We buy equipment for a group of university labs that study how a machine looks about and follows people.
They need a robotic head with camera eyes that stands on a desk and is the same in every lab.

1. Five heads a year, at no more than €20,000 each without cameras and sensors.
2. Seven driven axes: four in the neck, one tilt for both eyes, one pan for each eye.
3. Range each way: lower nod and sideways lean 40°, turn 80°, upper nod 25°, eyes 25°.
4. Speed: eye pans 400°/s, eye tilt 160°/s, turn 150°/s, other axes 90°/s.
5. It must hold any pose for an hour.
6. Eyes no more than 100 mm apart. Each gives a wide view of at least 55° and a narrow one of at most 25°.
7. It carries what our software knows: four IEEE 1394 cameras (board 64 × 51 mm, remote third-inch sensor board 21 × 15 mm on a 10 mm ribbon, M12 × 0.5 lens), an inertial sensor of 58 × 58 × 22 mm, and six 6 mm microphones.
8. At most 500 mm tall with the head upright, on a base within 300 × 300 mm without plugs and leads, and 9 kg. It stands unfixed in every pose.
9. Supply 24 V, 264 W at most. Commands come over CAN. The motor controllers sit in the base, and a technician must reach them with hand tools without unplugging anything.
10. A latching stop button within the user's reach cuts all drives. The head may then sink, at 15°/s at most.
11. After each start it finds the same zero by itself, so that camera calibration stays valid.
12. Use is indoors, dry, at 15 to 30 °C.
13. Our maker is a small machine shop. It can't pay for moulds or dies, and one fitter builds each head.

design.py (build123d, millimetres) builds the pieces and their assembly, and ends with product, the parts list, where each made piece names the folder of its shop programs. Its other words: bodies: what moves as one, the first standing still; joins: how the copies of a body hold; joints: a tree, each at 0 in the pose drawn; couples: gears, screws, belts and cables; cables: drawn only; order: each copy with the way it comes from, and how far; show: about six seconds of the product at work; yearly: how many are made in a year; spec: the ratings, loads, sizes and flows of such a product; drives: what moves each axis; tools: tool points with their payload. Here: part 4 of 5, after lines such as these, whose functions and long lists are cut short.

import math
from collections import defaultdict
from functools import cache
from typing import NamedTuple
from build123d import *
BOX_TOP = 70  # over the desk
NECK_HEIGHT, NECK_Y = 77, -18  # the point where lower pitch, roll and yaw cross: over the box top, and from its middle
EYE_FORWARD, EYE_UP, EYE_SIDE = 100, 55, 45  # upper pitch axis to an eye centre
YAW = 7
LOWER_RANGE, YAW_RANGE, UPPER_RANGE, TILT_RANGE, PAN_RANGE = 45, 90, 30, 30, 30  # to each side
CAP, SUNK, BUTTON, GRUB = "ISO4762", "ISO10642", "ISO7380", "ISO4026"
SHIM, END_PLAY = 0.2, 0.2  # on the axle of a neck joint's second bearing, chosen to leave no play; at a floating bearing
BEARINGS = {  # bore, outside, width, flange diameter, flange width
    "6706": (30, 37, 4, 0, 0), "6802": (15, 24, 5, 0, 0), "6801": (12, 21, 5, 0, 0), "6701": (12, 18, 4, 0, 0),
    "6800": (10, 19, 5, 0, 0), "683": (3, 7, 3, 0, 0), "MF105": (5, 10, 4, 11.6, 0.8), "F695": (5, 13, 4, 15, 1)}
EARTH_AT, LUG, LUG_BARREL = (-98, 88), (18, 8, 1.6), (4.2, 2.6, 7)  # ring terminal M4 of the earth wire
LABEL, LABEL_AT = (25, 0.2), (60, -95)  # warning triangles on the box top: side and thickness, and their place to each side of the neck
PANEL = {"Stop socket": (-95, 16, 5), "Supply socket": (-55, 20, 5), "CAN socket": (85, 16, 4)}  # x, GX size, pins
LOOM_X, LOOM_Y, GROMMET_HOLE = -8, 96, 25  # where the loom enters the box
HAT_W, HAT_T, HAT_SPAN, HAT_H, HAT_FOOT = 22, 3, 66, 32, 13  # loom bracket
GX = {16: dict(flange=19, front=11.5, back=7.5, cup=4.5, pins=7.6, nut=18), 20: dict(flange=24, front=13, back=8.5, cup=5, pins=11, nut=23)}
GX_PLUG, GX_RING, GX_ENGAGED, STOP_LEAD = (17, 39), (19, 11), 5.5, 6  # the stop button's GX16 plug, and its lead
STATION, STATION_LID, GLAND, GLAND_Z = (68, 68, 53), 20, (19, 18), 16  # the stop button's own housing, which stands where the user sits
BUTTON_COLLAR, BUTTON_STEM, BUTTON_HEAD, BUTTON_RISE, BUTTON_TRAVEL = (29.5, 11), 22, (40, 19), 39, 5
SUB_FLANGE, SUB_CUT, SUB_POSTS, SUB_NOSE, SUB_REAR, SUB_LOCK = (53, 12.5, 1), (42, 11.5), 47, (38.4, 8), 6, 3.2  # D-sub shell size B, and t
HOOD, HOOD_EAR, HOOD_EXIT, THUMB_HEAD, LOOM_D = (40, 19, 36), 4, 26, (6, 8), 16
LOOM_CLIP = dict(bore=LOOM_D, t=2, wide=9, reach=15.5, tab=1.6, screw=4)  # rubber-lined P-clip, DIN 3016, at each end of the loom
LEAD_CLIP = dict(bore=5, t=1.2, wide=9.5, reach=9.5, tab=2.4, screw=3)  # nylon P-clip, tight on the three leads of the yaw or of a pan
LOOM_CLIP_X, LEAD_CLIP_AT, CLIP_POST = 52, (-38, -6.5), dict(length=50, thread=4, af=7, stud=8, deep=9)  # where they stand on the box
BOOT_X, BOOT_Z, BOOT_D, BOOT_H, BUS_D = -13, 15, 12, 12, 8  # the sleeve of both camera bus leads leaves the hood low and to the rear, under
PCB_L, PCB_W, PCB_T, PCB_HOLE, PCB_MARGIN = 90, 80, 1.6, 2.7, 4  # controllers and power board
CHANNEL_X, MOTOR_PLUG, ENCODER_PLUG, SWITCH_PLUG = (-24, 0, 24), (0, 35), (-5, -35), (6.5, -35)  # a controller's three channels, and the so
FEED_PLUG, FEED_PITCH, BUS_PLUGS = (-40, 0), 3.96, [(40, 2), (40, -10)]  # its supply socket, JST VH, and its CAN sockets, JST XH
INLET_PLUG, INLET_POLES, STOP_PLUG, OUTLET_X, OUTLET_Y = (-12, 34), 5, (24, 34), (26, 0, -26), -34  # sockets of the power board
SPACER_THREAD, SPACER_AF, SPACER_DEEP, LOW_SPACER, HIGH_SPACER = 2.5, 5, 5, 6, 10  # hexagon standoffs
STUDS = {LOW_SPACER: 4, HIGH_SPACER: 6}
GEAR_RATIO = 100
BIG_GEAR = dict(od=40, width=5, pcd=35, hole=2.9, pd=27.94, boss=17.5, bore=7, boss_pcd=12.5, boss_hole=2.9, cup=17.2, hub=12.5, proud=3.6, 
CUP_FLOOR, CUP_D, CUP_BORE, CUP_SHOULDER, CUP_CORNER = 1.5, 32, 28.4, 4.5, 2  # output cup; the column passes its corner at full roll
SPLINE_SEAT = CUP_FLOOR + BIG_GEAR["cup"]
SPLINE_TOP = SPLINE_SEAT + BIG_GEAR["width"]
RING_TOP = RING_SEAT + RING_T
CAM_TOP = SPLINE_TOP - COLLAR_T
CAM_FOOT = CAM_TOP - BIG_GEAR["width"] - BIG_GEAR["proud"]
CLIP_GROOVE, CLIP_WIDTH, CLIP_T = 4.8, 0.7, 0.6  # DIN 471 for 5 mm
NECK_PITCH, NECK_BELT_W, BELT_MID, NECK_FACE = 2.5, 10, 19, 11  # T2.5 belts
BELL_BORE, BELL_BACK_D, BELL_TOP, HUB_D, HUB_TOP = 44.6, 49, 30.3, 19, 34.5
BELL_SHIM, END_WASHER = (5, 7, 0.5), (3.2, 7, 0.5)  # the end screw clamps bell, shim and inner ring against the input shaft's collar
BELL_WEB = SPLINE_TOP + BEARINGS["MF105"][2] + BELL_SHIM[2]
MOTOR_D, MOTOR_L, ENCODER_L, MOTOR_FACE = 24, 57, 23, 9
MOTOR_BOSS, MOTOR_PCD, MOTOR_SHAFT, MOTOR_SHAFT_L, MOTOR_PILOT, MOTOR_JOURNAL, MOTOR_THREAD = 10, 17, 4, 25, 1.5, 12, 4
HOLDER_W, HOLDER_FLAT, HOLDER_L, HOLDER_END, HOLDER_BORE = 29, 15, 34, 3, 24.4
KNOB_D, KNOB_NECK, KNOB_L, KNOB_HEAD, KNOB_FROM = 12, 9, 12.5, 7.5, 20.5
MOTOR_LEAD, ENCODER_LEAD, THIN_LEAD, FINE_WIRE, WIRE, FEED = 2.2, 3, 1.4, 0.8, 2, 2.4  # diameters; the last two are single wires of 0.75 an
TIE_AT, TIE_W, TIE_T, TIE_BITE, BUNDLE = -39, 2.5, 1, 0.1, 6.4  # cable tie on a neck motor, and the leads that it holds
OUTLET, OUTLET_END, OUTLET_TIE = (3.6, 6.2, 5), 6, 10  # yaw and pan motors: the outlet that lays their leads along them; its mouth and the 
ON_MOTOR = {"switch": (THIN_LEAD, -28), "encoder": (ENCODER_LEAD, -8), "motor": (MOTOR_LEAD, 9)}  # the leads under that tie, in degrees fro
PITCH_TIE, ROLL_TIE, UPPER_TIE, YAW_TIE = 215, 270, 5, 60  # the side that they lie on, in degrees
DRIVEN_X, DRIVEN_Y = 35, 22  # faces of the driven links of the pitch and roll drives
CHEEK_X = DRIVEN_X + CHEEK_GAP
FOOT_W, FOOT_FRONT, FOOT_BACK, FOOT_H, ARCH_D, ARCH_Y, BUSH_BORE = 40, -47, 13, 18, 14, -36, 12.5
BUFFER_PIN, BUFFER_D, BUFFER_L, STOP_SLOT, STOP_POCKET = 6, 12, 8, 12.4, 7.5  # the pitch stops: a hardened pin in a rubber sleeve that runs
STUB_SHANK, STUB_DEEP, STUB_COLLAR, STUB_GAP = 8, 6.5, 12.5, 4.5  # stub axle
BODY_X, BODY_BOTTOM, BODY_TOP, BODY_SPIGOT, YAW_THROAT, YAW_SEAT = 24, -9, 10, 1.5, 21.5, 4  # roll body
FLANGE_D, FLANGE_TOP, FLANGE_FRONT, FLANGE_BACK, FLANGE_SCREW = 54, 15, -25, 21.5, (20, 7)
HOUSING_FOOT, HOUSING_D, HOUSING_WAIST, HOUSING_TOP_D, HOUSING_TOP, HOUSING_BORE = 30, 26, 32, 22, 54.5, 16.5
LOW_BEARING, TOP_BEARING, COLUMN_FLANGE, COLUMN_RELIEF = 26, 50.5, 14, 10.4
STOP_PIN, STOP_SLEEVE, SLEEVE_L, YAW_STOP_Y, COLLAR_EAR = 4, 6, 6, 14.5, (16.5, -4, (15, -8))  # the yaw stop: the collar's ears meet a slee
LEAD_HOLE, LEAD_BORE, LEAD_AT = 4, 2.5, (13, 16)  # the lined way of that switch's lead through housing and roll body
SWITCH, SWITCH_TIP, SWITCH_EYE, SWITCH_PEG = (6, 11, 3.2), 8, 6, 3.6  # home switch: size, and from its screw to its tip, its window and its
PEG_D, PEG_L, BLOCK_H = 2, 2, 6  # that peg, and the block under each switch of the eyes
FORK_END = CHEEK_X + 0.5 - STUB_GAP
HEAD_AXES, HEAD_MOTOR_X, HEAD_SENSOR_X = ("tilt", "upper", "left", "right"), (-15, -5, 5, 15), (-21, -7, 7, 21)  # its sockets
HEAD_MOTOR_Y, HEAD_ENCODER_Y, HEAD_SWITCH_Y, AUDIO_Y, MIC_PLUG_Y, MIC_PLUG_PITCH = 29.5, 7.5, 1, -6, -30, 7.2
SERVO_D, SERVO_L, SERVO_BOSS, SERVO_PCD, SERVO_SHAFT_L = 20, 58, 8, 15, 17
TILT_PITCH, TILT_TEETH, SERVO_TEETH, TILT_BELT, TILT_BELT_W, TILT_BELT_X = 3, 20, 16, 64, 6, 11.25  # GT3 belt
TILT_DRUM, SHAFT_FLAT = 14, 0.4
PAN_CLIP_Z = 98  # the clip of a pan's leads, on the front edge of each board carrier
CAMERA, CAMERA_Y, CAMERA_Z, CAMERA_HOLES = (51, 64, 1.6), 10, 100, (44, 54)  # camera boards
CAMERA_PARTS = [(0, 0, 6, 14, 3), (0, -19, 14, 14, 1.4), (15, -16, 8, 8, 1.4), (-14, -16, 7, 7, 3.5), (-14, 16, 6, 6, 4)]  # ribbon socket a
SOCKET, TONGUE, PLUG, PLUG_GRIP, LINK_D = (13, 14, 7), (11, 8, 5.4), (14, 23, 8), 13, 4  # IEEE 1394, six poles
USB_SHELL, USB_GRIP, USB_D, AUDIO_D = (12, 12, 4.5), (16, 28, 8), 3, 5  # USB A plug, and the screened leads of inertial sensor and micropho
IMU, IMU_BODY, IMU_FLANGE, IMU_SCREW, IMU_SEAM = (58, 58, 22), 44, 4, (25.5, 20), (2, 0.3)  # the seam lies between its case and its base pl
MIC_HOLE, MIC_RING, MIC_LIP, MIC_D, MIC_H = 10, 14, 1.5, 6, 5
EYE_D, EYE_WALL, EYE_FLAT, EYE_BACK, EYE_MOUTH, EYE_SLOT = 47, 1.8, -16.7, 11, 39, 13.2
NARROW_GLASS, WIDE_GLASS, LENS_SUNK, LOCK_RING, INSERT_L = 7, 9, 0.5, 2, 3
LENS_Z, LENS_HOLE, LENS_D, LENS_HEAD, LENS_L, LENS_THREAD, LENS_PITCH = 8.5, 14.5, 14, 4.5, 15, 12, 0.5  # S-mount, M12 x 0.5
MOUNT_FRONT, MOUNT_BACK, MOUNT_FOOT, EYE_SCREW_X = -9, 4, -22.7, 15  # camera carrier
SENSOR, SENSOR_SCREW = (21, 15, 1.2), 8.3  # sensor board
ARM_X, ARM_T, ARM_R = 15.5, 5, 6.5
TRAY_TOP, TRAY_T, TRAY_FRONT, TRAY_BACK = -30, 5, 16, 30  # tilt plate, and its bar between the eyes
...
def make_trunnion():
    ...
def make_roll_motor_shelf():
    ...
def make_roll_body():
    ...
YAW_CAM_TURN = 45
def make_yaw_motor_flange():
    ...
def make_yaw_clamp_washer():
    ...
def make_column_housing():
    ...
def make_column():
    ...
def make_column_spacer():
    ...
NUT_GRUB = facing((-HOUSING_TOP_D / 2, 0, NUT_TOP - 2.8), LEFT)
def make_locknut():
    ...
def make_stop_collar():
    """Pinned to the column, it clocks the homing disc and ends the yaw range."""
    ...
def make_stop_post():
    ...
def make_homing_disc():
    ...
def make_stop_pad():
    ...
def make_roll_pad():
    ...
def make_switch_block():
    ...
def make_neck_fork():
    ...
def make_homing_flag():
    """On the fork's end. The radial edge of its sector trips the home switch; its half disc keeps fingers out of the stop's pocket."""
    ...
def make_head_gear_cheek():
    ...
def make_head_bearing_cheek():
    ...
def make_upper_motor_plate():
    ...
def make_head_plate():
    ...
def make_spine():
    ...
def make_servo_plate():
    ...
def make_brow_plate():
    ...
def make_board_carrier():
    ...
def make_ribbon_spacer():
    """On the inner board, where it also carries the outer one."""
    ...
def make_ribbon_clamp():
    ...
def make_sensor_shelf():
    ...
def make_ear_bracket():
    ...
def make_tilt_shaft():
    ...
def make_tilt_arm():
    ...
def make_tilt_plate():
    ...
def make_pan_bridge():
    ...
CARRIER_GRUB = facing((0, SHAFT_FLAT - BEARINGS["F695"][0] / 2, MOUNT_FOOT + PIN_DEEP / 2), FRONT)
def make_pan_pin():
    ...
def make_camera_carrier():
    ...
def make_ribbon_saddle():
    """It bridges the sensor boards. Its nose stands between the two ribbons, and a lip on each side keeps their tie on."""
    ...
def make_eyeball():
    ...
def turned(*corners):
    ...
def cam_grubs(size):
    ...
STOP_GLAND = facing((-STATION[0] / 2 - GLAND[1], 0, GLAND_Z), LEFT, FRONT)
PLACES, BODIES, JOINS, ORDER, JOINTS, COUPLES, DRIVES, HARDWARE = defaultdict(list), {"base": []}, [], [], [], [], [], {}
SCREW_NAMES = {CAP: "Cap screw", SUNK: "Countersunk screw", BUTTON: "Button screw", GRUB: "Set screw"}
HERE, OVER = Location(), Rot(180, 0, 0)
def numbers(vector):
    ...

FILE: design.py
class Unit(NamedTuple):
    """A unit on the bench. It records where each copy lies, the link that it moves with and the way that it comes from."""
    name: str
    frame: Location
    body: str
    steps: list

    def within(self, frame=HERE, body=None):
        return self._replace(frame=self.frame * frame, body=body or self.body)

    def aside(self, name):
        return self._replace(name=name, steps=[])

    def copy(self, piece, at=HERE, body=None):
        PLACES[piece].append(self.frame * at)
        name = f"{piece}-{len(PLACES[piece])}"
        BODIES.setdefault(body or self.body, []).append(name)
        return name

    def step(self, copies, way, travel=30):
        moves = {"path": [numbers(swing(self.frame, move)) for move in way]} if isinstance(way, list) else {"from": numbers(swing(self.frame, way)), "travel": travel}
        self.steps.append({"put": list(copies), **moves})
        return copies

    def put(self, piece, way, at=HERE, travel=30, into=None, by="press"):
        (name,) = self.step([self.copy(piece, at)], way, travel)
        if into:
            JOINS.append([name, into, by])
        return name

    def fit(self, unit, way, travel=40):
        ORDER.append({"group": unit.name, "steps": unit.steps})
        self.step([f"@{unit.name}"], way, travel)

    def wind(self, piece, at, how="wound"):
        name = self.copy(piece, at)
        self.steps.append({"put": [name], "in_place": how})
        return name

    def screw(self, screws):
        piece = f"{SCREW_NAMES[screws.kind]} M{screws.d}x{screws.length}"
        HARDWARE[piece] = f"{screws.kind} M{screws.d}x{screws.length}"
        return self.step([self.copy(piece, facing(p, screws.way)) for p in screws.at(screws.grip)], screws.way, screws.length + 2)

    def grub(self, tip, d, length):
        self.screw(Screws([tip.position], swing(tip, UP), d, length, length, GRUB))

    def dowel(self, dowels, into):
        piece = f"Dowel {dowels.d}x{dowels.length}"
        HARDWARE[piece] = f"ISO2338 {dowels.d}x{dowels.length}"
        pins = self.step([self.copy(piece, facing(p, dowels.way)) for p in dowels.at(dowels.grip - dowels.length)], dowels.way, dowels.length + 2)
        JOINS.extend([pin, into, "press"] for pin in pins)
        return pins

    def cross_pin(self, pin, hub, shaft, axis):
        """A spring pin; its slot lies in the line of the load, square to the shaft's axis."""
        name = self.put(f"Spring pin {pin.d}x{pin.length}", pin.way, facing(pin.at(pin.grip - pin.length)[0], pin.way, axis), pin.length + 2, hub)
        JOINS.append([name, shaft, "press"])

    def stop_pin(self, pin, into):
        """A hardened pin in its rubber sleeve."""
        kind, long = ("Buffer", BUFFER_L) if pin.d == BUFFER_PIN else ("Stop", SLEEVE_L)
        foot, sleeve = (facing(pin.at(pin.grip - length)[0], pin.way) for length in (pin.length, long))
        self.put(f"{kind} sleeve", pin.way, sleeve, 10, self.put(f"{kind} pin {pin.length}", pin.way, foot, pin.length + 2, into))

    def standoffs(self, length, points, way=UP):
        self.step([self.copy(f"Standoff {length}", facing(p, way)) for p in points], way, STUDS[length] + 4)

    def bearing(self, kind, at, way, outer, inner, seat=None, travel=12):
        """Each ring goes with its link; the outer one is pressed into its seat."""
        rings = self.step([self.copy(f"Bearing {kind} inner ring", at, inner), self.copy(f"Bearing {kind} outer ring", at, outer)], way, travel)
        if seat:
            JOINS.append([rings[1], seat, "press"])
        return rings

    def shimmed_bearing(self, kind, collar, inner, seat, axle):
        """The bearing is pressed against its shoulder; the shim lies on the axle, which slides out of the inner ring again."""
        axle.put(f"Shim {kind}", swing(collar, UP), collar, 50)
        self.bearing(kind, collar * Pos(0, 0, SHIM), swing(collar, DOWN), self.body, inner, seat)

    def bearing_pair(self, middle, spacer, inner, seat):
        """Two flanged bearings from the two ends of a bore, with a spacer between their inner rings."""
        there, half = self.within(middle), SPACERS[spacer] / 2
        for way in (DOWN, UP):
            there.bearing("F695", facing(way * (half + BEARINGS["F695"][2]), -way), way, self.body, inner, seat)
            if way == DOWN:
                there.within(body=inner).put(spacer, UP, Pos(0, 0, -half), 12)

    def motor(self, name, rotor, way, travel, turn=0):
        return self.step([self.copy(name), self.copy(f"{name} shaft", Rot(0, 0, turn), rotor)], way, travel)

    def pulley(self, name, way, flat=0):
        wheel = self.put(name, way, travel=18)
        self.grub(Pos(-flat, 0, 0) * PULLEYS[name].grub_at, *PULLEYS[name].grub[:2])
        return wheel

    def switch(self, axis, on=None):
        there = self.within(SWITCHES[axis])
        if raised := axis in ON_BLOCKS:
            there.dowel(BLOCK_DOWEL, on)
            there.put("Switch block", UP, travel=8)
        there.put(f"{axis.capitalize()} home switch" if axis in FROM_TIP else "Home switch", UP, Pos(0, 0, raised * BLOCK_H), 8)
        there.screw(BLOCK_SCREW if raised else SWITCH_SCREW)

    def microphone(self, at, strip, holder="Microphone ring"):
        there = self.within(at)
        there.put("Microphone", UP, travel=10, into=there.put(holder, UP, travel=10, into=strip, by="snap"))

    def tie(self, piece, onto, at):
        JOINS.append([self.wind(piece, at, "tied"), onto, "tie"])

    def hood(self, piece):
        hood = self.put(piece, UP, travel=10)
        self.step([self.copy("Thumb screw", Pos(p)) for p in HOOD_SCREWS.at(HOOD_SCREWS.grip)], UP, HOOD[2] + 5)
        return hood

    def loom_clip(self, at):
        self.within(at).put("Loom clip", UP, travel=5)
        self.screw(LOOM_CLIP_SCREW.on(at))

    def hinge(self, name, moves, reach=None, on=None, turned=0):
        JOINTS.append({"name": name, "type": "hinge", "on": on or self.body, "moves": moves, "at": numbers(self.frame.position), "axis": numbers(swing(self.frame, UP)),
                       **({"range": [-reach - turned, reach - turned]} if reach else {})})


def driven(joint, motor, rated, peak, speed):
    DRIVES.append({"joint": joint, "by": list(motor), "rated": rated, "peak": peak, "speed": speed, "brake": False})


def gear_output(link, drive, on):
    """Output cup, flexspline and clamp ring go onto the driven link; the input shaft's inner bearing comes with the input."""
    unit = link.within(drive.axis)
    unit.dowel(CUP_DOWEL, on)
    unit.put("Output cup", UP)
    flexspline = unit.put("Flexspline", UP, Pos(0, 0, SPLINE_SEAT))
    clamp = unit.put("Clamp ring", UP)
    unit.screw(CUP_SCREWS)
    return flexspline, clamp


def gear_cheek(link, piece, drive, body):
    """A cheek with its output bearing slides over the cup."""
    unit = link.aside(piece.lower())
    cheek = unit.put(piece, UP)
    unit.within(drive.axis).bearing("6706", Pos(0, 0, CUP_SHOULDER), DOWN, link.body, body, cheek)
    return unit, cheek


def gear_input(link, drive, joint, output, body, ratio, disc=False):
    """Circular spline, input shaft with the wave generator, cover and bell pulley."""
    unit, name = link.within(drive.axis), f"{joint} input"
    unit.bearing("683", Pos(0, 0, RING_TOP - BEARINGS["683"][2]), UP, body, name, output[1], 30)
    unit.put("Circular spline", UP, Pos(0, 0, SPLINE_SEAT) * Rot(0, 0, 30), 12)
    core, cam_at = unit.aside(name).within(body=name), Pos(0, 0, CAM_TOP) * OVER
    shaft = core.put("Input shaft", UP)
    cam = core.put("Wave generator", DOWN, cam_at)
    core.put("Circlip", DOWN, Pos(0, 0, CAM_FOOT - CLIP_T), 14, shaft, "snap")
    for grub in cam_grubs(11):
        core.grub(cam_at * grub, 2, 3)
    unit.fit(core, UP, 25)
    lid = unit.aside(f"{joint} cover")
    lid.bearing("MF105", Pos(0, 0, SPLINE_TOP), DOWN, link.body, name, lid.put("Gear cover", UP))
    unit.fit(lid, UP, 18)
    unit.screw(SPLINE_SCREWS)
    wheel = unit.within(Rot(0, 0, drive.bearing), name)
    wheel.put("Bell shim", UP, Pos(0, 0, BELL_WEB - BELL_SHIM[2]), 10)
    bell = wheel.put("Bell pulley", UP, travel=25)
    for grub in BELL_GRUBS:
        wheel.grub(grub * Pos(0, 0, (BIG_GEAR["shaft"] - HUB_D) / 2), 2.5, 6)
    if disc:
        wheel.put("Side disc", UP)
        wheel.screw(DISC_SCREWS)
    else:
        wheel.put("End washer", UP, Pos(0, 0, HUB_TOP), 5)
    wheel.screw(DISC_CENTRE if disc else DISC_CENTRE._replace(length=4, grip=END_WASHER[2]))
    unit.hinge(name, name)
    COUPLES.append({"follows": name, "drive": joint, "ratio": ratio, "between": [cam, output[0]], "unit": True})
    return bell


def neck_motor(link, drive, joint, bell, speed, tie, knob=False):
    """The motor in its holder goes onto its slotted plate, and is drawn back until the belt is tight."""
    unit, rotor = link.within(drive.motor), f"{joint} rotor"
    held = unit.aside(f"{joint} motor")
    held.put("Motor holder", UP)
    motor = held.motor("Neck motor", rotor, DOWN, HOLDER_L + MOTOR_SHAFT_L)
    held.screw(MOTOR_SCREWS)
    pulley = held.within(Pos(0, 0, BELT_MID - MOTOR_FACE) * Rot(0, 0, drive.bearing - drive.flat), rotor).pulley("Motor pulley", UP)
    if knob:
        held.within(body=rotor).put("Hand knob", UP)
        held.within(body=rotor).grub(KNOB_GRUB * Pos(0, 0, (MOTOR_SHAFT - KNOB_NECK) / 2), 2.5, 3)
    held.tie("Cable tie", motor[0], Pos(0, 0, TIE_AT) * Rot(0, 0, tie))
    unit.fit(held, FRONT, 30)
    unit.screw(HOLDER_SCREWS)
    belt = link.wind(drive.belt, drive.axis * Pos(0, 0, BELT_MID) * Rot(0, 0, drive.bearing))
    unit.hinge(rotor, rotor)
    COUPLES.append({"follows": rotor, "drive": f"{joint} input", "between": [pulley, bell], "belt": belt})
    driven(joint, motor, 3.2, 4, speed)  # 26 mN m x 2 x 100 x 0.62; the peak is trimmed from 8, to keep the feet on the desk at a start


def build_roll_body():
    unit, gear = Unit("roll body", NECK, "roll body", []), Pos(0, 0, YAW_SEAT) * OVER
    body = unit.put("Roll body", UP)
    unit.put("Stub axle", FRONT, facing((0, -DRIVEN_Y, 0), FRONT), into=body)
    unit.put("Yaw circular spline", DOWN, Rot(0, 0, YAW_SPLINE_TURN) * gear)

    fixed = unit.aside("column")
    turning = fixed.within(Rot(0, 0, YAW), "column")
    column = turning.put("Column", UP)
    flexspline = turning.put("Yaw flexspline", DOWN, gear)
    turning.put("Yaw clamp washer", DOWN)
    turning.screw(YAW_CUP_SCREWS)
    _, low = fixed.bearing("6801", Pos(0, 0, LOW_BEARING), UP, "roll body", "column", travel=90)
    turning.put("Column spacer", UP, travel=90)
    housing = fixed.put("Column housing", UP, travel=100)
    fixed.bearing("6701", Pos(0, 0, TOP_BEARING), UP, "roll body", "column", housing, 60)
    JOINS.append([low, housing, "press"])
    turning.put("Locknut", UP, travel=55)
    turning.grub(NUT_GRUB * Pos(0, 0, (BEARINGS["6701"][0] - HOUSING_TOP_D) / 2), 2.5, 4)
    stop = fixed.aside("stop post")
    stop.stop_pin(YAW_STOP, stop.put("Stop post", UP))
    stop.switch("yaw")
    fixed.fit(stop, BACK, 20)
    fixed.screw(POST_SCREWS)
    unit.fit(fixed, UP, 20)
    unit.screw(FLANGE_SCREWS)
    unit.put("Lead bush", UP, Pos(*LEAD_AT, BODY_BOTTOM), 26, body)
    turning = unit.within(Rot(0, 0, YAW), "column")
    turning.cross_pin(COLLAR_PIN, turning.put("Stop collar", UP, travel=50), column, UP)
    turning.put("Homing disc", UP, travel=45)
    turning.screw(HOMING_SCREWS)

    drive, cam_at = unit.aside("yaw motor"), Rot(0, 0, YAW_CAM_TURN) * gear
    drive.put("Yaw motor flange", UP)
    motor = drive.within(Pos(0, 0, YAW_MOTOR_Z)).motor("Yaw motor", "yaw rotor", DOWN, 15)
    drive.screw(YAW_MOTOR_SCREWS)
    cam = drive.within(body="yaw rotor").put("Yaw wave generator", UP, cam_at, 12)
    for grub in cam_grubs(8):
        drive.within(body="yaw rotor").grub(cam_at * grub, 2, 2.5)
    unit.fit(drive, DOWN, 20)
    unit.screw(YAW_SPLINE_SCREWS)
    unit.tie("Yaw cable tie", motor[0], YAW_TIE_AT)
    unit.hinge("yaw", "column", YAW_RANGE, turned=YAW)
    unit.hinge("yaw rotor", "yaw rotor")
    COUPLES.append({"follows": "yaw rotor", "drive": "yaw", "ratio": -GEAR_RATIO, "between": [cam, flexspline], "unit": True})
    driven("yaw", motor, 0.84, 2.2, 170)  # 12 mN m x 100 x 0.7
    return unit, body, column


def build_gimbal():
    inside, body, column = build_roll_body()
    roll = gear_output(inside, ROLL_DRIVE, body)
    unit = Unit("gimbal", NECK, "gimbal", [])
    unit.fit(inside, UP)
    rear, rear_bar = gear_cheek(unit, "Gimbal rear", ROLL_DRIVE, "roll body")
    front = unit.aside("gimbal front")
    front_bar = front.put("Gimbal front", UP)
    front.shimmed_bearing("6800", facing((0, -DRIVEN_Y - STUB_GAP, 0), FRONT), "roll body", front_bar, inside)
    front.switch("roll")
    for end, (bar, name, way) in enumerate(((front, front_bar, FRONT), (rear, rear_bar, BACK))):
        for side in (0, 1):
            bar.dowel(FRAME_DOWELS[side][end], name)
        unit.fit(bar, way, 30)

    right = unit.aside("trunnion side")
    sides = [unit.put("Gimbal gear side", LEFT), right.put("Gimbal trunnion side", UP)]
    right.put("Trunnion", RIGHT, TRUNNION)
    right.screw(TRUNNION_SCREWS.on(TRUNNION))
    right.stop_pin(LOWER_STOP, sides[1])
    unit.fit(right, RIGHT, 15)
    for pad, bar, screws in zip(ROLL_PADS, sides, FRAME_SCREWS):
        for corner in screws:
            unit.screw(corner)
        unit.put("Roll pad", UP, pad, 8, bar, "glue")
    bell = gear_input(unit, ROLL_DRIVE, "roll", roll, "roll body", -GEAR_RATIO)
    unit.within(ROLL_DRIVE.axis).hinge("roll", "roll body", LOWER_RANGE)
    return unit, gear_output(unit, PITCH_DRIVE, sides[0]), bell, column


def build_lower_neck():
    gimbal, pitch, roll_bell, column = build_gimbal()
    unit = Unit("lower neck", NECK, "base", [])
    foot = unit.put("Neck foot", UP)
    unit.dowel(FOOT_DOWELS, foot)
    unit.dowel(YOKE_DOWELS, foot)
    yoke = unit.put("Yoke bar", UP)
    unit.screw(YOKE_SCREWS)
    for dowels in CHEEK_DOWELS:
        unit.dowel(dowels, yoke)
    unit.fit(gear_cheek(unit, "Gear cheek", PITCH_DRIVE, "gimbal")[0], LEFT)
    unit.screw(CHEEK_SCREWS[0])
    unit.fit(gimbal, RIGHT, 120)
    right = unit.aside("bearing cheek")
    right.shimmed_bearing("6802", facing((CHEEK_X + 0.5, 0, 0), RIGHT), "gimbal", right.put("Bearing cheek", UP), gimbal)
    right.switch("pitch")
    unit.fit(right, RIGHT, 50)
    unit.screw(CHEEK_SCREWS[1])
    bell = gear_input(unit, PITCH_DRIVE, "lower pitch", pitch, "gimbal", -GEAR_RATIO)
    unit.within(PITCH_DRIVE.axis).hinge("lower pitch", "gimbal", LOWER_RANGE)

    unit.put("Pitch motor plate", FRONT)
    unit.screw(PITCH_PLATE_SCREWS)
    neck_motor(unit, PITCH_DRIVE, "lower pitch", bell, 100, PITCH_TIE, knob=True)
    swinging = unit.within(body="gimbal")
    swinging.put("Roll motor shelf", DOWN)
    swinging.screw(SHELF_SCREWS.on(TRUNNION))
    neck_motor(swinging, ROLL_DRIVE, "roll", roll_bell, 100, ROLL_TIE)
    return unit, column


def loom_socket(unit, piece, way):
    """A D-sub socket between its jack posts."""
    socket = unit.put(piece, way, travel=12)
    unit.standoffs(LOW_SPACER, SUB_SCREWS.at(SUB_FLANGE[2]))
    return socket


def build_base(robot):
    neck, column = build_lower_neck()
    box = robot.put("Base box", UP)
    robot.put("Grommet", UP, Pos(LOOM_X, LOOM_Y, BOX_TOP), 10, box, "snap")
    for side in (-1, 1):
        robot.put("Warning label", UP, Pos(side * LABEL_AT[0], LABEL_AT[1], BOX_TOP), 10, box, "glue")
    robot.put("Doubler", DOWN, travel=70)
    robot.put("Snap bush", DOWN, ARCH, 12, box, "snap")
    robot.put("Loom bracket", UP, HAT_AT)
    robot.screw(HAT_SCREWS.on(HAT_AT))
    robot.fit(neck, UP, 30)
    robot.screw(FOOT_SCREWS.on(NECK))
    for piece, at in PANEL_AT.items():
        robot.put(piece, FRONT, at, 15)
        robot.put("Supply socket nut" if piece == "Supply socket" else "Socket nut", BACK, at, 15)
    robot.put("Earth terminal", DOWN, LUG_AT, 10)
    robot.screw(EARTH_SCREW)
    robot.standoffs(LOW_SPACER, PCB_SPACERS.points, DOWN)
    for piece, at in (*[("Motor controller", at) for at in CONTROLLERS], ("Power board", POWER_BOARD)):
        robot.put(piece, DOWN, at, 50)
        robot.screw(PCB_SCREWS.on(at))

    floor = robot.aside("floor")  # no lead goes to it: it goes in last, when all is plugged up and set
    floor.put("Floor plate", UP)
    for p in RUBBER_SCREWS.points:
        floor.step([floor.copy("Rubber foot", Pos(p)), floor.copy("Rubber foot washer", Pos(p))], DOWN, 10)
    floor.screw(RUBBER_SCREWS)
    robot.fit(floor, DOWN, 25)
    for screws in WALL_SCREWS:
        robot.screw(screws)
    robot.put("Lead clip", UP, NECK_CLIP, 5)
    robot.screw(LEAD_CLIP_SCREW)
    robot.put("Clip post", UP, BASE_CLIP * Pos(0, 0, -CLIP_POST["length"]), 10)
    robot.loom_clip(BASE_CLIP)
    loom_socket(robot.within(BASE_SUB), "Loom socket", UP)
    plug = robot.within(BASE_SUB * HOOD_AT)
    plug.put("Bend relief", BACK, BOOT, 10, plug.hood("Base loom plug"), "glue")
    return column


def build_desk(robot):
    """What lies on the desk at the ends of the leads."""
    robot.put("Stop plug", BACK, PANEL_AT["Stop socket"] * Pos(0, 0, GX[PANEL["Stop socket"][1]]["front"]), 10)
    robot.step([robot.copy("Stop button body", STOP_STATION), robot.copy("Stop button head", STOP_STATION, "stop button")], UP, 15)
    JOINTS.append({"name": "stop button", "type": "slide", "on": "base", "moves": "stop button", "at": numbers(carry(STOP_STATION, UP * STATION[2])), "axis": numbers(DOWN), "range": [0, BUTTON_TRAVEL]})
    for piece, at in (("Computer plug", LOOSE_PLUG), ("USB plug", USB_PLUG), *[("Bus plug", at) for at in HOST_PLUGS]):
        robot.put(piece, UP, at, 10)

def build_upper_neck(robot, column):
    neck, head = robot.within(HEAD, "column"), robot.within(HEAD, "head")
    unit = neck.aside("fork")
    fork = unit.put("Neck fork", UP)
    unit.put("Stub axle", RIGHT, facing((FORK_END, 0, 0), RIGHT), into=fork)
    unit.put("Homing flag", RIGHT, travel=12)
    unit.screw(FLAG_SCREWS)
    unit.stop_pin(UPPER_STOP, fork)
    output = gear_output(unit, UPPER_DRIVE, fork)
    neck.fit(unit, UP)
    neck.cross_pin(COLUMN_PIN, fork, column, UP)
    neck.screw(CLAMP_SCREWS)
    JOINS.append([fork, column, "clamp"])

    left, cheek = gear_cheek(head, "Head gear cheek", UPPER_DRIVE, "column")
    left.dowel(DECK_DOWELS[0], cheek)
    left.put("Upper motor plate", swing(UPPER_PLATE.location, DOWN))
    left.screw(UPPER_PLATE_SCREWS.on(UPPER_PLATE.location))
    head.fit(left, LEFT, 45)
    bell = gear_input(head, UPPER_DRIVE, "upper pitch", output, "column", GEAR_RATIO, disc=True)
    neck_motor(head, UPPER_DRIVE, "upper pitch", bell, 120, UPPER_TIE)
    right = head.aside("head bearing cheek")
    cheek = right.put("Head bearing cheek", UP)
    right.shimmed_bearing("6800", facing((FORK_END + STUB_GAP, 0, 0), RIGHT), "column", cheek, unit)
    right.switch("upper")
    right.dowel(DECK_DOWELS[1], cheek)
    head.fit(right, RIGHT, 15)
    neck.within(UPPER_DRIVE.axis).hinge("upper pitch", "head", UPPER_RANGE)


def build_skull(head):
    unit, back = head.aside("skull"), head.aside("spine")
    unit.put("Head plate", UP)
    spine = back.put("Spine", UP)
    back.dowel(SPINE_DOWEL, spine)
    back.switch("tilt", spine)
    for at in SPINE_PADS:
        back.put("Stop pad", swing(at, UP), at, 5, spine, "glue")
    back.put("Brow plate", swing(BROW_FACE, UP))
    back.screw(BROW_SCREWS)
    back.bearing_pair(facing((0, -EYE_FORWARD, EYE_UP), RIGHT), "Tilt spacer", "tilt frame", spine)
    unit.fit(back, UP)
    unit.screw(SPINE_SCREWS)
    for at, clip in zip(CARRIERS, PAN_CLIPS):
        unit.put("Board carrier", UP, at)
        unit.screw(CARRIER_FEET.on(at))
        unit.put("Lead clip", FRONT, clip, 5)
        unit.screw(PAN_CLIP_SCREW.on(clip))
    for at in EARS:
        unit.microphone(at * EAR_MIC_AT, unit.put("Ear bracket", UP, at), "Ear microphone ring")
        unit.screw(EAR_SCREWS.on(at))
    board = unit.aside("head board")
    made = board.put("Head board", UP, HEAD_BOARD)
    JOINS.append([loom_socket(board.within(HEAD_SUB), "Head socket", UP), made, "solder"])
    unit.standoffs(LOW_SPACER, HEAD_PCB_SCREWS.on(HEAD_BOARD).at(-LOW_SPACER))
    unit.fit(board, UP, 110)
    unit.screw(HEAD_PCB_SCREWS.on(HEAD_BOARD))
    head.fit(unit, UP, 20)
    for screws in DECK_SCREWS:
        head.screw(screws)
    head.within(HEAD_SUB * HOOD_AT).hood("Loom plug")
    head.loom_clip(HEAD_CLIP)


def build_eye(tray, side, name, plate):
    """One eye on the tilt plate, with its pan drive."""
    fixed, rotor = tray.within(Pos(side * EYE_SIDE, 0, 0)), f"{name} rotor"
    turning = fixed.within(body=f"{name} eye")
    fixed.bearing_pair(Pos(0, 0, TRAY_TOP - (TRAY_T + TRAY_BOSS) / 2), "Pan spacer", turning.body, plate)
    turning.put("Pan pin", DOWN, travel=25)
    wheel = turning.within(Pos(0, 0, PAN_BELT_Z) * Rot(0, 0, -90)).pulley("Eye pulley", UP, SHAFT_FLAT)

    stand = fixed.within(Pos(0, PAN_C, PAN_FACE))
    drive = stand.aside(f"{name} pan motor")
    drive.put("Pan bridge", UP)
    motor = drive.within(OVER * Rot(0, 0, 90 + 90 * side)).motor("Pan motor", rotor, DOWN, 15, 90 * side)  # its outlet faces the spine
    drive.screw(PAN_MOTOR_SCREWS)
    pulley = drive.within(Pos(0, 0, PAN_BELT_Z - PAN_FACE) * Rot(0, 0, 90), rotor).pulley("Pan pulley", DOWN, SHAFT_FLAT)
    stand.fit(drive, UP, 15)
    belt = fixed.wind("Pan belt", Pos(0, 0, PAN_BELT_Z) * Rot(0, 0, 90))  # it is looped on the motor's pulley before the bridge goes down
    stand.screw(BRIDGE_SCREWS)
    tray.tie("Pan cable tie", motor[0], PAN_TIES[side])

    eye, ball = turning.aside(f"{name} eye"), turning.aside(f"{name} eyeball")
    eye.put("Camera carrier", UP)
    for lens, z in (("Narrow lens", LENS_Z), ("Wide lens", -LENS_Z)):
        at, optic = facing((0, EYE_FLAT + LENS_SUNK, z), FRONT), eye.aside(f"{name} {lens.lower()}")
        optic.step([optic.copy(lens, at), optic.copy(f"{lens} glass", at)], FRONT)
        optic.put("Lens lock ring", BACK, facing((0, MOUNT_FRONT, z), FRONT), 12)
        eye.fit(optic, FRONT, 12)
        eye.put("Sensor board", BACK, facing((0, MOUNT_BACK, z), BACK, RIGHT), 10)
    eye.screw(SENSOR_SCREWS)
    turning.fit(eye, UP, 12)
    turning.grub(CARRIER_GRUB, 2.5, 6)
    shell = ball.put("Eyeball", UP)
    for p in EYE_SCREWS.points:
        ball.put("Insert", BACK, facing(p, BACK), 25, shell)
    turning.fit(ball, FRONT)
    saddle = turning.put("Ribbon saddle", BACK, travel=8)
    turning.screw(EYE_SCREWS)
    turning.tie("Ribbon tie", saddle, facing((0, RIBBON_TIE_Y, 0), BACK, RIGHT))
    fixed.hinge(f"{name} pan", turning.body, PAN_RANGE)
    stand.hinge(rotor, rotor)
    COUPLES.append({"follows": rotor, "drive": f"{name} pan", "between": [pulley, wheel], "belt": belt})
    driven(f"{name} pan", motor, 0.095, 0.13, 455)  # 0.1 N m x 0.95; the peak is what the belt bears


def build_eyes(robot):
    head, frame = robot.within(HEAD, "head"), robot.within(EYES, "tilt frame")
    axis = frame.within(TILT_AXIS)
    shaft = axis.put("Tilt shaft", DOWN, travel=30)
    axis.put("Tilt shim", UP, Pos(0, 0, TILT_STACK), 18)
    hub = axis.within(Pos(0, 0, TILT_BELT_X) * Rot(0, 0, 90))
    wheel = hub.put("Tilt pulley", UP, travel=18)
    hub.cross_pin(PULLEY_PIN, wheel, shaft, UP)
    servo = head.within(SERVO)
    drive = servo.aside("tilt servo")
    drive.put("Servo plate", UP)
    motor = drive.motor("Tilt servo", "tilt rotor", DOWN, SERVO_SHAFT_L + 2)
    drive.screw(SERVO_SCREWS)
    hub = drive.within(Pos(0, 0, TILT_BELT_X - SERVO.position.X), "tilt rotor")
    pulley = hub.put("Servo pulley", UP, travel=18, into=motor[1], by="clamp")
    hub.screw(HUB_SCREW)
    servo.fit(drive, [UP * (SERVO_L + 2), LEFT * 35])  # from in front, between the ear bracket and the lead clip
    belt = head.wind("Tilt belt", facing((TILT_BELT_X, -EYE_FORWARD, EYE_UP), RIGHT, BACK))
    servo.screw(SERVO_PLATE_SCREWS)
    for side, way in ((-1, LEFT), (1, RIGHT)):
        arm = frame.within(Pos(side * (ARM_X + ARM_T / 2), 0, 0))
        arm.cross_pin(ARM_PIN, arm.put("Tilt arm", way, travel=10), shaft, RIGHT)
    axis.hinge("eye tilt", "tilt frame", TILT_RANGE, "head")
    servo.hinge("tilt rotor", "tilt rotor")
    COUPLES.append({"follows": "tilt rotor", "drive": "eye tilt", "between": [pulley, wheel], "belt": belt})
    driven("eye tilt", motor, 0.48, 1, 189)  # 0.4 N m x 1.25 x 0.96

    tray = frame.aside("eyes")
    plate = tray.put("Tilt plate", UP)
    tray.dowel(PAN_STOPS, plate)
    for side, name in ((-1, "left"), (1, "right")):
        tray.switch(name, plate)
        build_eye(tray, side, name, plate)
    frame.fit(tray, [FRONT * 15, DOWN * 11, FRONT * 60])  # it passes under the stop on the nose
    for side in (-1, 1):
        frame.screw(ARM_SCREWS.on(Pos(side * (ARM_X + ARM_T / 2), 0, 0)))


def build_sensors(head):
    for (at, spacer), bar in zip(CAMERAS, RIBBON_BARS):
        there, outer = head.within(at), spacer == HIGH_SPACER
        posts = CAMERA_SCREWS._replace(points=[p for p in CAMERA_SCREWS.points if not outer or swing(at, p).Y > 0])  # the outer board's front lies on the ribbon spacer
        there.standoffs(spacer, posts.at(-spacer))
        _, socket = there.step([there.copy("Camera board"), there.copy("Camera socket", BUS_SOCKET)], UP, 15)
        there.put("Bus plug", BACK, BUS_SOCKET, 10, socket)
        head.within(bar).put("Ribbon clamp" if outer else "Ribbon spacer", UP, travel=10)
        if outer:
            there.screw(posts)
            head.screw(BAR_SCREWS.on(bar))
    shelf = head.aside("sensor shelf")
    shelf.put("Sensor shelf", UP)
    for at, spacer in REPEATERS:
        under = shelf.within(at)
        under.standoffs(spacer, REPEATER_SCREWS.at(-spacer))
        _, *sockets = under.step([under.copy("Bus hub"), *[under.copy("Hub socket", port) for port in PORTS]], UP, 10)
        for port, socket in zip(PORTS, sockets):
            under.put("Bus plug", BACK, port, 10, socket)
    under.screw(REPEATER_SCREWS)
    head.fit(shelf, UP, 35)
    for at in CARRIERS:
        head.screw(CARRIER_HEADS.on(at))
    head.put("Inertial sensor", UP, Pos(0, CAMERA_Y, SHELF_TOP))
    head.screw(IMU_SCREWS)
    for piece, way, microphones, joints in (("Nape band", UP, REAR_MICS, [NAPE_SCREWS]), ("Face band", FRONT, FACE_MICS, [BAND_SCREWS, LAP_SCREWS])):
        band = head.put(piece, way, travel=70)
        for screws in joints:
            head.screw(screws)
        for at in microphones:
            head.microphone(at, band)


def build_robot():
    robot = Unit("robot", HERE, "base", [])
    build_upper_neck(robot, build_base(robot))
    build_skull(robot.within(HEAD, "head"))
    build_eyes(robot)
    build_sensors(robot.within(HEAD, "head"))
    build_desk(robot)
    ORDER.extend(robot.steps)


build_robot()


# ================================================================ cables
CABLES = []
BEIGE, RED, BLACK, WHITE, GREY, PALE_BLUE = "#cfc6b0 plastic", "#b02a30 plastic", "black plastic", "white plastic", "grey plastic", "#b4cfd2 plastic"
KINDS = {"motor": (MOTOR_LEAD, MOTOR_PLUG, 29), "encoder": (ENCODER_LEAD, ENCODER_PLUG, 23), "switch": (THIN_LEAD, SWITCH_PLUG, 26)}  # diameter, socket, and height of its run over a board
IN_TIE = {"encoder": (-1.6, 0), "motor": (0, 2.1)}  # a motor's own leads, from the middle of its bundle; those of another motor lie opposite
IN_CLIP = {"encoder": (0, -1), "motor": (0, 1.4), "switch": (1.75, 0.45)}  # from the middle of a lead clip, which they fill
TURN = 3 * ENCODER_LEAD + 0.3


def on(body, frame, *points):
    return [(body, carry(frame, p)) for p in points]


def cable(d, finish, route):
    """A run along the corners of the route, each rounded as widely as its legs allow."""
    legs = [b - a for (_, a), (_, b) in zip(route, route[1:])]
    turns = [0, *[math.tan(math.radians(a.get_angle(b)) / 2) for a, b in zip(legs, legs[1:])], 0]
    radii = [leg.length / (a + b + 1e-6) for leg, a, b in zip(legs, turns, turns[1:])]
    through = [(*route[0], legs[0])]
    for k, (body, corner) in enumerate([*route[1:-1]]):
        cut = turns[k + 1] * min(radii[k:k + 2])
        through += [(body, corner + leg.normalized() * cut * side, leg) for leg, side in zip(legs[k:], (-1, 1))]
    through.append((*route[-1], legs[-1]))
    through = [here for here, then in zip(through, through[1:]) if (then[1] - here[1]).length > 0.3] + through[-1:]
    CABLES.append({"d": d, "finish": finish, "through": [[body, [round(c, 2) for c in p], [round(c, 3) for c in way.normalized()]] for body, p, way in through]})


def beside(route, shift):
    return [(body, p + Vector(shift)) for body, p in route]


def socket(board, x, y, high, body="base"):
    """The last corners of a lead that comes down into a socket on a board."""
    return on(body, board, *[(x, y, z) for z in (high, PCB_T + 9, PCB_T + 2)])


def to_channel(kind, finish, route, controller, channel):
    """A lead that has come in through the top of the box drops to its height and runs to its socket."""
    d, (x, y), high = KINDS[kind]
    inside = route[-1][1]
    cable(d, finish, route + on("base", HERE, (inside.X, inside.Y, CEILING - LOW_SPACER - high)) + socket(CONTROLLERS[controller], CHANNEL_X[channel] + x, y, high))


def switch_lead(axis, body, frame, out=6):
    return on(body, frame * SWITCHES[axis], *[(0, SWITCH_TIP - SWITCH[1] - y, BLOCK_H * (axis in ON_BLOCKS) + SWITCH[2] / 2) for y in (0, out)])


def through_tie(body, tie, u, v, beyond=TURN / 2):
    return on(body, tie, *[((MOTOR_D + BUNDLE) / 2 + u, v, TIE_AT + z) for z in (0, beyond)])


def tied_lead(kind, body, tie, beyond=TURN / 2):
    """A neck motor's lead turns back along it, and the tie takes all pull."""
    (u, v), end = IN_TIE[kind], -MOTORS["Neck motor"].length
    r = (MOTOR_D + BUNDLE) / 2 + u
    return on(body, tie, (r - 2 * TURN, 1.5 * v, end), (r - 2 * TURN, 1.5 * v, end - TURN), (r, v, end - TURN)) + through_tie(body, tie, u, v, beyond)


def on_motor(kind, body, tie, name, *along):
    """Where a lead lies on a small motor, so far from the tie."""
    d, a = ON_MOTOR[kind]
    return on(body, tie, *[(*polar((MOTORS[name].d + d) / 2, a), z) for z in along])


def outlet_lead(kind, body, tie, name, way, bearing, back):
    """A small motor's lead leaves its outlet along it and passes the tie, which takes all pull; only then it turns back, toward a bearing."""
    turn = 3.3 * ON_MOTOR[kind][0]
    held = on_motor(kind, body, tie, name, *[way * z for z in (OUTLET_END - OUTLET_TIE, 0, TIE_W, TIE_W + turn)])
    return held + [(body, held[-1][1] + swing(tie, (*polar(2 * turn, bearing), -way * z))) for z in (0, back)]


def through_clip(kind, body, clip, *along):
    u, v = IN_CLIP[kind]
    return on(body, clip, *[(LEAD_CLIP["reach"] + u, y, LEAD_CLIP["bore"] / 2 + LEAD_CLIP["t"] + v) for y in along])


def panel_pin(piece, x=0, y=0, out=7):
    gx = GX[PANEL[piece][1]]
    return on("base", PANEL_AT[piece], *[(x, y, -gx["back"] - gx["cup"] - z) for z in (0, out)])


def wire_base():
    earth, *poles = (panel_pin("Supply socket", x, y) for x, y, _ in ring(GX[20]["pins"], 5, 0, 270))
    cable(WIRE, "#9db52c plastic", earth + on("base", LUG_AT, *[(LUG[0] - LUG[1] / 2 + out, 0, LUG_BARREL[0] / 2) for out in (12, -3)]))
    for pin, colour, side, k in zip(poles, (RED, RED, BLACK, BLACK), (-1, -1, 1, 1), (1, -1, -1, 1)):
        x, y = INLET_PLUG[0] + side * INLET_POLES / 2, INLET_PLUG[1] - k * WIRE / 2
        cable(WIRE, colour, pin + on("base", POWER_BOARD, (x, y + 15, 30 + k)) + socket(POWER_BOARD, x, y, 30 + k))
    cable(ENCODER_LEAD, BLACK, panel_pin("Stop socket") + on("base", POWER_BOARD, (STOP_PLUG[0], STOP_PLUG[1] + 17, 24)) + socket(POWER_BOARD, *STOP_PLUG, 24))
    for x, board in zip(OUTLET_X, CONTROLLERS):
        for k, colour in enumerate((RED, BLACK, WHITE, GREY)):  # motors, ground, logic and ENABLE, pin for pin
            pin, high = (k - 1.5) * FEED_PITCH, 35.5 - 2.5 * k
            cable(FEED, colour, socket(POWER_BOARD, x - pin, OUTLET_Y, high)[::-1] + socket(board, FEED_PLUG[0], FEED_PLUG[1] + pin, high))
    bus = [socket(board, *at, 24) for board in (*CONTROLLERS[1:], CONTROLLERS[0]) for at in BUS_PLUGS[::-1]]
    cable(ENCODER_LEAD, BEIGE, panel_pin("CAN socket") + on("base", HERE, (104, 84, 32)) + bus[0])
    cable(ENCODER_LEAD, BEIGE, bus[1][::-1] + bus[2])
    cable(ENCODER_LEAD, BEIGE, bus[3][::-1] + on("base", HERE, (107, -104, 32), (-107, -104, 32)) + bus[4])
    for k, (controller, channel) in enumerate(((2, 0), (2, 1), (1, 0), (1, 1))):  # the head's four drives, from the loom socket
        for kind, colour, row in (("encoder", BEIGE, 1), ("switch", BLACK, -1.6), ("motor", RED, 4)):
            u = 3.4 * (k - 1.5)
            to_channel(kind, colour, on("base", BASE_SUB, (2 * u, row - 1, -SUB_REAR), (2 * u, row - 1, -SUB_REAR - 6), (u, row, 6 - HAT_H), (u, row, -HAT_H - 8)), controller, channel)
    plug = PANEL_AT["Stop socket"] * Pos(0, 0, GX[16]["front"] + GX_PLUG[1] - GX_ENGAGED)
    coil = [(x - 80, y + 222, STOP_LEAD * (0.5 + k / 4)) for k in range(14, -1, -1) for x, y in [polar(45, 225 - 90 * k)]]  # 850 of lead
    cable(STOP_LEAD, GREY, on("base", plug, (0, 0, -6), (0, 0, 0), (0, 0, 24)) + on("base", HERE, *coil, (-66, 190, STOP_LEAD / 2)) + on("base", STOP_STATION * STOP_GLAND, (0, 0, 12), (0, 0, 0), (0, 0, -6)))


def wire_lower_neck():
    def arch(x, y):
        return on("base", NECK, *[(x, along, FOOT_H / 2 - NECK_HEIGHT + y) for along in (FOOT_FRONT - 10, ARCH_Y + y - TURN, ARCH_Y + y)], (x, ARCH_Y + y, -NECK_HEIGHT - 10))

    pitch, roll = NECK * PITCH_DRIVE.motor * Rot(0, 0, PITCH_TIE), NECK * ROLL_DRIVE.motor * Rot(0, 0, ROLL_TIE)
    loop = on("base", NECK, (-38, -84, -58), (-42, -58, -72))
    for kind, colours, shift, places in (("encoder", (BEIGE, BEIGE), (3, 0, 1.5), ((-3.3, 1.2), (0, 1.2))), ("motor", (RED, BLACK), (0, -2, -1), ((-2.6, -2.2), (0, -2.2)))):
        (u, v), near = IN_TIE[kind], beside(loop, shift)
        to_channel(kind, colours[0], tied_lead(kind, "base", pitch) + near + arch(*places[0]), 0, 0)
        slack = beside(on("gimbal", NECK, (75, 14, -54)) + on("base", NECK, (58, -20, -56), (52, -72, -50)), (-2 * v, 0, 0))  # the roll motor's leads hang in a loop from tie to tie
        to_channel(kind, colours[1], tied_lead(kind, "gimbal", roll) + slack + on("base", pitch, ((MOTOR_D + BUNDLE) / 2 - u, -v, TIE_AT - 25)) + through_tie("base", pitch, -u, -v)
                   + beside(near, (0, -3.2, 0)) + arch(*places[1]), 0, 1)
    to_channel("switch", BLACK, switch_lead("pitch", "base", NECK) + on("base", NECK, (33, -46, -48), (24, -62, -69)) + arch(3, -1), 0, 0)
    to_channel("switch", BLACK, switch_lead("roll", "gimbal", NECK) + on("gimbal", NECK, (-2, -39, -22)) + on("base", NECK, (34, -44, -36), (28, -58, -66)) + arch(3, 1.2), 0, 1)

    # The three yaw leads are tied to the motor, lie in a loop behind the gear cheek, and are clipped to the box; none comes near the roll belt.
    tie = NECK * YAW_TIE_AT
    down = (switch_lead("yaw", "roll body", NECK, 10) + on("roll body", NECK, (6, 25, 34), (13, 17, 28), *[(*LEAD_AT, z) for z in (FLANGE_TOP + 4, BODY_BOTTOM - 4)])
            + on_motor("switch", "roll body", tie, "Yaw motor", 8, 0, -2, -8) + on("roll body", NECK, (16, 16, -40), (1, 23, -43)))
    for kind, colour, bearing, back, (u, v) in (("encoder", BEIGE, 75, 16, (0, -1.5)), ("motor", RED, 85, 13.5, (-1.4, 1.2)), ("switch", BLACK, None, None, (1.4, 1.2))):
        start = outlet_lead(kind, "roll body", tie, "Yaw motor", 1, bearing, back) if bearing else down
        loop = beside(on("base", NECK, (-28, 10, -55), (-36, 6, -62), (-76, 33, -62)), (0, u, v))
        to_channel(kind, colour, start + loop + through_clip(kind, "base", NECK_CLIP, -42, -5, 5, 14) + on("base", HERE, *[(LOOM_X + 2 * u, LOOM_Y - 6, BOX_TOP + z) for z in (11, 1, -8)]), 0, 2)


def in_clip(at, along, u=0, v=0):
    return carry(at, (LOOM_CLIP["reach"] + u, along, LOOM_CLIP_R + v))


def wire_loom():
    head, base, mouth = HEAD * HEAD_SUB * HOOD_AT, BASE_SUB * HOOD_AT, (HOOD[0] / 2 - 4, 0, HOOD_EXIT)
    loop = on("column", HERE, (53, 169, 199)) + on("gimbal", HERE, (135, 205, 165)) + on("base", HERE, (129, 111, 108))  # 390 from clip to clip; the neck's farthest corner takes 370
    cable(LOOM_D, "#17141a rubber", on("head", head, mouth, (HOOD[0] / 2 + 7, 0, HOOD_EXIT)) + on("head", HEAD, *[in_clip(HEAD_CLIP, along) for along in (-4, -52)]) + loop
          + on("base", HERE, *[in_clip(BASE_CLIP, along) for along in (15, 4, -14)]) + on("base", base, (HOOD[0] / 2 + 8, 0, HOOD_EXIT), mouth))
    arc, fork = on("base", HERE, (-23, 176, 132), (-66, 180, 142), (-104, 180, 88), (-128, 190, BUS_D / 2)), Vector(-128, 225, BUS_D / 2)
    cable(BUS_D, "#1c2226 rubber", on("base", base * BOOT, (0, 0, -2), (0, 0, BOOT_H), (0, 0, BOOT_H + 14)) + arc + [("base", fork)])
    for side, at in zip((-1, 1), HOST_PLUGS):
        cable(LINK_D, WHITE, on("base", HERE, *[fork + (side * LINK_D / 2, y, 0) for y in (-4, 15)]) + on("base", at, *[(0, PLUG[1] + out, 0) for out in (15, 0)]))
    for d, u, end in ((AUDIO_D, -4, on("base", LOOSE_PLUG, (HOOD[0] / 2 + 25, 0, HOOD_EXIT), mouth)), (USB_D, 0, on("base", USB_PLUG, *[(0, USB_GRIP[1] + out, 0) for out in (25, 0)]))):
        leave = on("base", HERE, in_clip(BASE_CLIP, 0, u, 3 + u), in_clip(BASE_CLIP, -20, u, 3 + u), (24 + u, 135, 110 + u), (66 - 4 * u, 155, d / 2))
        cable(d, GREY, leave + end)

def wire_head():
    def to_board(kind, axis, colour, route, high=30):
        k = HEAD_AXES.index(axis)
        x, y = (HEAD_MOTOR_X[k], HEAD_MOTOR_Y) if kind == "motor" else (HEAD_SENSOR_X[k], HEAD_ENCODER_Y if kind == "encoder" else HEAD_SWITCH_Y)
        cable(KINDS[kind][0], colour, route + socket(HEAD * HEAD_BOARD, x, y, high + {"motor": 4, "encoder": 0, "switch": -4}[kind], "head"))

    def head(*points):
        return on("head", HEAD, *points)

    def into_loom(x, y, u, v):
        """The screened leads pass the plug by, and join the loom's sleeve at its clip."""
        return head((x, y, 62), (x, y, -2), *[in_clip(HEAD_CLIP, along, u, v) for along in (12, -4)])

    for kind, colour, k in (("encoder", BEIGE, 0), ("motor", RED, 3)):
        upper = tied_lead(kind, "head", HEAD * UPPER_DRIVE.motor * Rot(0, 0, UPPER_TIE), TURN)
        to_board(kind, "upper", colour, upper + head((-14, -53 + k, 36), (-14 + k, -19, 36), (-14 + k, -10, 56)), 24)
        servo = on("head", HEAD * SERVO, *[(k - 1.5, 0, -SERVO_L - out) for out in (0, TURN + 1)])
        to_board(kind, "tilt", colour, servo + head((-63, -29 + k, 75), (-24 + k, -25 + k, 75)), 34)
    for side, name, clip in zip((-1, 1), ("left", "right"), PAN_CLIPS):  # a pan's three leads loop from the tie on its motor to the clip on the board carrier
        tie = EYES * PAN_TIES[side]
        up = (switch_lead(name, "tilt frame", EYES) + on("tilt frame", EYES, (side * 32, 26, -11), (side * 35, 41, -2))
              + on_motor("switch", "tilt frame", tie, "Pan motor", *[side * z for z in (-12, 0, TIE_W, 16)]))
        for kind, colour, bearing, (x, y, high) in (("encoder", BEIGE, 50, (23, -74, 22)), ("motor", RED, 58, (26, -70, 19)), ("switch", BLACK, None, (27, -58, 16))):
            start = outlet_lead(kind, "tilt frame", tie, "Pan motor", -side, bearing, 25) if bearing else up
            to_board(kind, name, colour, start + head((side * x, y, PAN_CLIP_Z + high)) + through_clip(kind, "head", HEAD * clip, *[-side * z for z in (high, 5, -5, -20)]), 38)
    to_board("switch", "tilt", BLACK, switch_lead("tilt", "head", HEAD) + head((-10, -50, 70), (-10, -12, 70)))
    to_board("switch", "upper", BLACK, switch_lead("upper", "head", HEAD) + head((39, 42, 19.5), (47, 57, 17), (42, 54, 38), (24, 42, 54)))

    for at, x, run in ((EARS[0] * EAR_MIC_AT, -2.5, [(-46, -4, 46), (-26, -2, 52)]), (FACE_MICS[0], -1.5, [(-7, -106.4, 36), (-8.5, -110, 55), (-8, -105, 73), (-7.5, -60, 80), (-7.5, -14, 80)]),
                       (REAR_MICS[1], -0.5, [(0, 68, 72), (-1, 20, 72)]), (REAR_MICS[0], 0.5, [(1, 60, 78), (2, 20, 76)]),
                       (FACE_MICS[1], 1.5, [(8, -98, 88), (8, -70, 82), (8, -14, 82)]), (EARS[1] * EAR_MIC_AT, 2.5, [(46, -4, 46), (26, -2, 52)])):
        lead = on("head", HEAD * at, *[(0, 0, MIC_LIP - MIC_H - out) for out in (0, 4.4)])
        lead += head(*run) + socket(HEAD * HEAD_BOARD, x * MIC_PLUG_PITCH, MIC_PLUG_Y, 20, "head")
        for k, colour in ((-1, BLACK), (1, RED)):
            cable(FINE_WIRE, colour, beside(lead, swing(HEAD * at, RIGHT) * k * FINE_WIRE / 2))
    cable(AUDIO_D, GREY, socket(HEAD * HEAD_BOARD, 0, AUDIO_Y, 52, "head")[::-1] + head((17, 74, 84)) + into_loom(17, 74, -3, -2)[1:])
    cable(USB_D, BLACK, head(*[(8, CAMERA_Y + IMU[1] / 2 + out, SHELF_TOP + 9) for out in (0, TURN + 1)], (28, 49, 132)) + into_loom(24, 72, -3, 3))

    for at, spacer in CAMERAS:  # the inner boards share the upper hub, the outer ones the lower
        side, inner = int(math.copysign(1, at.position.X)), spacer == LOW_SPACER
        run = [(side * 14, 40, 166), (side * 15.5, 70, 145)] if inner else [(side * 58, 48, 30), (side * 50, 68, 92)]
        ends = [on("head", HEAD * frame, *[(0, PLUG[1] + out, 0) for out in (0, 3 * LINK_D + 2)]) for frame in (at * BUS_SOCKET, REPEATERS[not inner][0] * PORTS[1 - side])]
        cable(LINK_D, WHITE, ends[0] + head(*run) + ends[1][::-1])
    for (at, _), out, joins in zip(REPEATERS, (18, 13), ((15, 77, 2, 2), (20, 68, 3, -2))):
        cable(LINK_D, WHITE, on("head", HEAD * at * PORTS[1], (0, PLUG[1], 0), (0, PLUG[1] + out, 0)) + into_loom(*joins))


RIBBONS = [  # eye, height of the sensor, camera board, and the corners between, each with the way across the ribbon
    ("left", LENS_Z, 1, [((-58, -79, 102), (1, 0, 0)), ((-63, -54, 120), (3, 0, 1)), ((-84, -36, 100), (1, 0, 2))]),
    ("left", -LENS_Z, 0, [((-41, -76, 110), (1, 0, 0)), ((-42, -52, 120), (1, 0, 0)), ((-42, -46, 80), (2, 0, 1))]),
    ("right", LENS_Z, 2, [((41, -82, 114), (1, 0, 0)), ((38, -52, 124), (1, 0, 0)), ((42, -46, 76), (2, 0, -1))]),
    ("right", -LENS_Z, 3, [((54, -76, 76), (3, 0, -1)), ((84, -58, 100), (1, 0, -2)), ((70, -36, 110), (0, 0, -1))])]


def wire_eyes():
    """Each ribbon runs straight from its socket through the tie on the eye, and from the bar on its camera board to the socket there; only the loop between them bends."""
    for eye, z, camera, corners in RIBBONS:
        side = math.copysign(1, corners[0][0][0])
        ahead = [MOUNT_BACK + SENSOR[2] + RIBBON_SOCKET, RIBBON_TIE_Y + TIE_W / 2, 20 if z > 0 else 23.5]
        board = carry(CAMERAS[camera][0], (0, 0, CAMERA[2] + RIBBON_T / 2))
        ends = [board + FRONT * out for out in (CAMERA[0] / 2 + 10, CAMERA[0] / 2, CAMERA_PARTS[0][2] / 2)]
        for across in ((k + 0.5) * RIBBON_T - RIBBON_W / 2 for k in range(RIBBON_CORES)):
            run = on("head", HEAD, *[Vector(p) + Vector(way).normalized() * across for p, way in (*corners, *[(p, DOWN * side) for p in ends])])
            cable(RIBBON_T, PALE_BLUE, on(f"{eye} eye", EYES, *[(side * EYE_SIDE + across, y, z) for y in ahead]) + [("tilt frame", run[0][1])] + run[1:])


for harness in (wire_base, wire_lower_neck, wire_loom, wire_head, wire_eyes):
    harness()

if __name__ == "__main__":
    assembly = Compound(children=[
        *[at * make_roll_body() for at in PLACES["Roll body"]],  # Roll body
        *[at * make_stub_axle() for at in PLACES["Stub axle"]],  # Stub axle
        *[at * make_column() for at in PLACES["Column"]],  # Column
        *[at * make_yaw_clamp_washer() for at in PLACES["Yaw clamp washer"]],  # Yaw clamp washer
        *[at * make_column_spacer() for at in PLACES["Column spacer"]],  # Column spacer
        *[at * make_column_housing() for at in PLACES["Column housing"]],  # Column housing
        *[at * make_locknut() for at in PLACES["Locknut"]],  # Locknut
        *[at * make_stop_post() for at in PLACES["Stop post"]],  # Stop post
        *[at * make_stop_collar() for at in PLACES["Stop collar"]],  # Stop collar
        *[at * make_homing_disc() for at in PLACES["Homing disc"]],  # Homing disc
        *[at * make_yaw_motor_flange() for at in PLACES["Yaw motor flange"]],  # Yaw motor flange
        *[at * make_output_cup() for at in PLACES["Output cup"]],  # Output cup
        *[at * make_clamp_ring() for at in PLACES["Clamp ring"]],  # Clamp ring
        *[at * make_gimbal_rear() for at in PLACES["Gimbal rear"]],  # Gimbal rear
        *[at * make_gimbal_front() for at in PLACES["Gimbal front"]],  # Gimbal front
        *[at * make_gimbal_gear_side() for at in PLACES["Gimbal gear side"]],  # Gimbal gear side
        *[at * make_gimbal_trunnion_side() for at in PLACES["Gimbal trunnion side"]],  # Gimbal trunnion side
        *[at * make_trunnion() for at in PLACES["Trunnion"]],  # Trunnion
        *[at * make_stop_pad() for at in PLACES["Stop pad"]],  # Stop pad
        *[at * make_roll_pad() for at in PLACES["Roll pad"]],  # Roll pad
        *[at * make_switch_block() for at in PLACES["Switch block"]],  # Switch block
        *[at * make_input_shaft() for at in PLACES["Input shaft"]],  # Input shaft
        *[at * make_gear_cover() for at in PLACES["Gear cover"]],  # Gear cover
        *[at * make_bell_pulley() for at in PLACES["Bell pulley"]],  # Bell pulley
        *[at * make_neck_foot() for at in PLACES["Neck foot"]],  # Neck foot
        *[at * make_yoke_bar() for at in PLACES["Yoke bar"]],  # Yoke bar
        *[at * make_gear_cheek() for at in PLACES["Gear cheek"]],  # Gear cheek
        *[at * make_bearing_cheek() for at in PLACES["Bearing cheek"]],  # Bearing cheek
        *[at * make_pitch_motor_plate() for at in PLACES["Pitch motor plate"]],  # Pitch motor plate
        *[at * make_motor_holder() for at in PLACES["Motor holder"]],  # Motor holder
        *[at * make_hand_knob() for at in PLACES["Hand knob"]],  # Hand knob
        *[at * make_roll_motor_shelf() for at in PLACES["Roll motor shelf"]],  # Roll motor shelf
        *[at * make_base_box() for at in PLACES["Base box"]],  # Base box
        *[at * make_doubler() for at in PLACES["Doubler"]],  # Doubler
        *[at * make_loom_bracket() for at in PLACES["Loom bracket"]],  # Loom bracket
        *[at * make_floor_plate() for at in PLACES["Floor plate"]],  # Floor plate
        *[at * make_motor_controller() for at in PLACES["Motor controller"]],  # Motor controller
        *[at * make_power_board() for at in PLACES["Power board"]],  # Power board
        *[at * make_head_board() for at in PLACES["Head board"]],  # Head board
        *[at * make_neck_fork() for at in PLACES["Neck fork"]],  # Neck fork
        *[at * make_homing_flag() for at in PLACES["Homing flag"]],  # Homing flag
        *[at * make_head_gear_cheek() for at in PLACES["Head gear cheek"]],  # Head gear cheek
        *[at * make_upper_motor_plate() for at in PLACES["Upper motor plate"]],  # Upper motor plate
        *[at * make_side_disc() for at in PLACES["Side disc"]],  # Side disc
        *[at * make_head_bearing_cheek() for at in PLACES["Head bearing cheek"]],  # Head bearing cheek
        *[at * make_head_plate() for at in PLACES["Head plate"]],  # Head plate
        *[at * make_spine() for at in PLACES["Spine"]],  # Spine
        *[at * make_brow_plate() for at in PLACES["Brow plate"]],  # Brow plate
        *[at * make_board_carrier() for at in PLACES["Board carrier"]],  # Board carrier
        *[at * make_ear_bracket() for at in PLACES["Ear bracket"]],  # Ear bracket
        *[at * make_tilt_shaft() for at in PLACES["Tilt shaft"]],  # Tilt shaft
        *[at * make_servo_plate() for at in PLACES["Servo plate"]],  # Servo plate
        *[at * make_tilt_arm() for at in PLACES["Tilt arm"]],  # Tilt arm
        *[at * make_tilt_plate() for at in PLACES["Tilt plate"]],  # Tilt plate
        *[at * make_pan_pin() for at in PLACES["Pan pin"]],  # Pan pin
        *[at * make_pan_bridge() for at in PLACES["Pan bridge"]],  # Pan bridge
        *[at * make_camera_carrier() for at in PLACES["Camera carrier"]],  # Camera carrier
        *[at * make_eyeball() for at in PLACES["Eyeball"]],  # Eyeball
        *[at * make_ribbon_saddle() for at in PLACES["Ribbon saddle"]],  # Ribbon saddle
        *[at * make_ribbon_spacer() for at in PLACES["Ribbon spacer"]],  # Ribbon spacer
        *[at * make_ribbon_clamp() for at in PLACES["Ribbon clamp"]],  # Ribbon clamp
        *[at * make_sensor_shelf() for at in PLACES["Sensor shelf"]],  # Sensor shelf
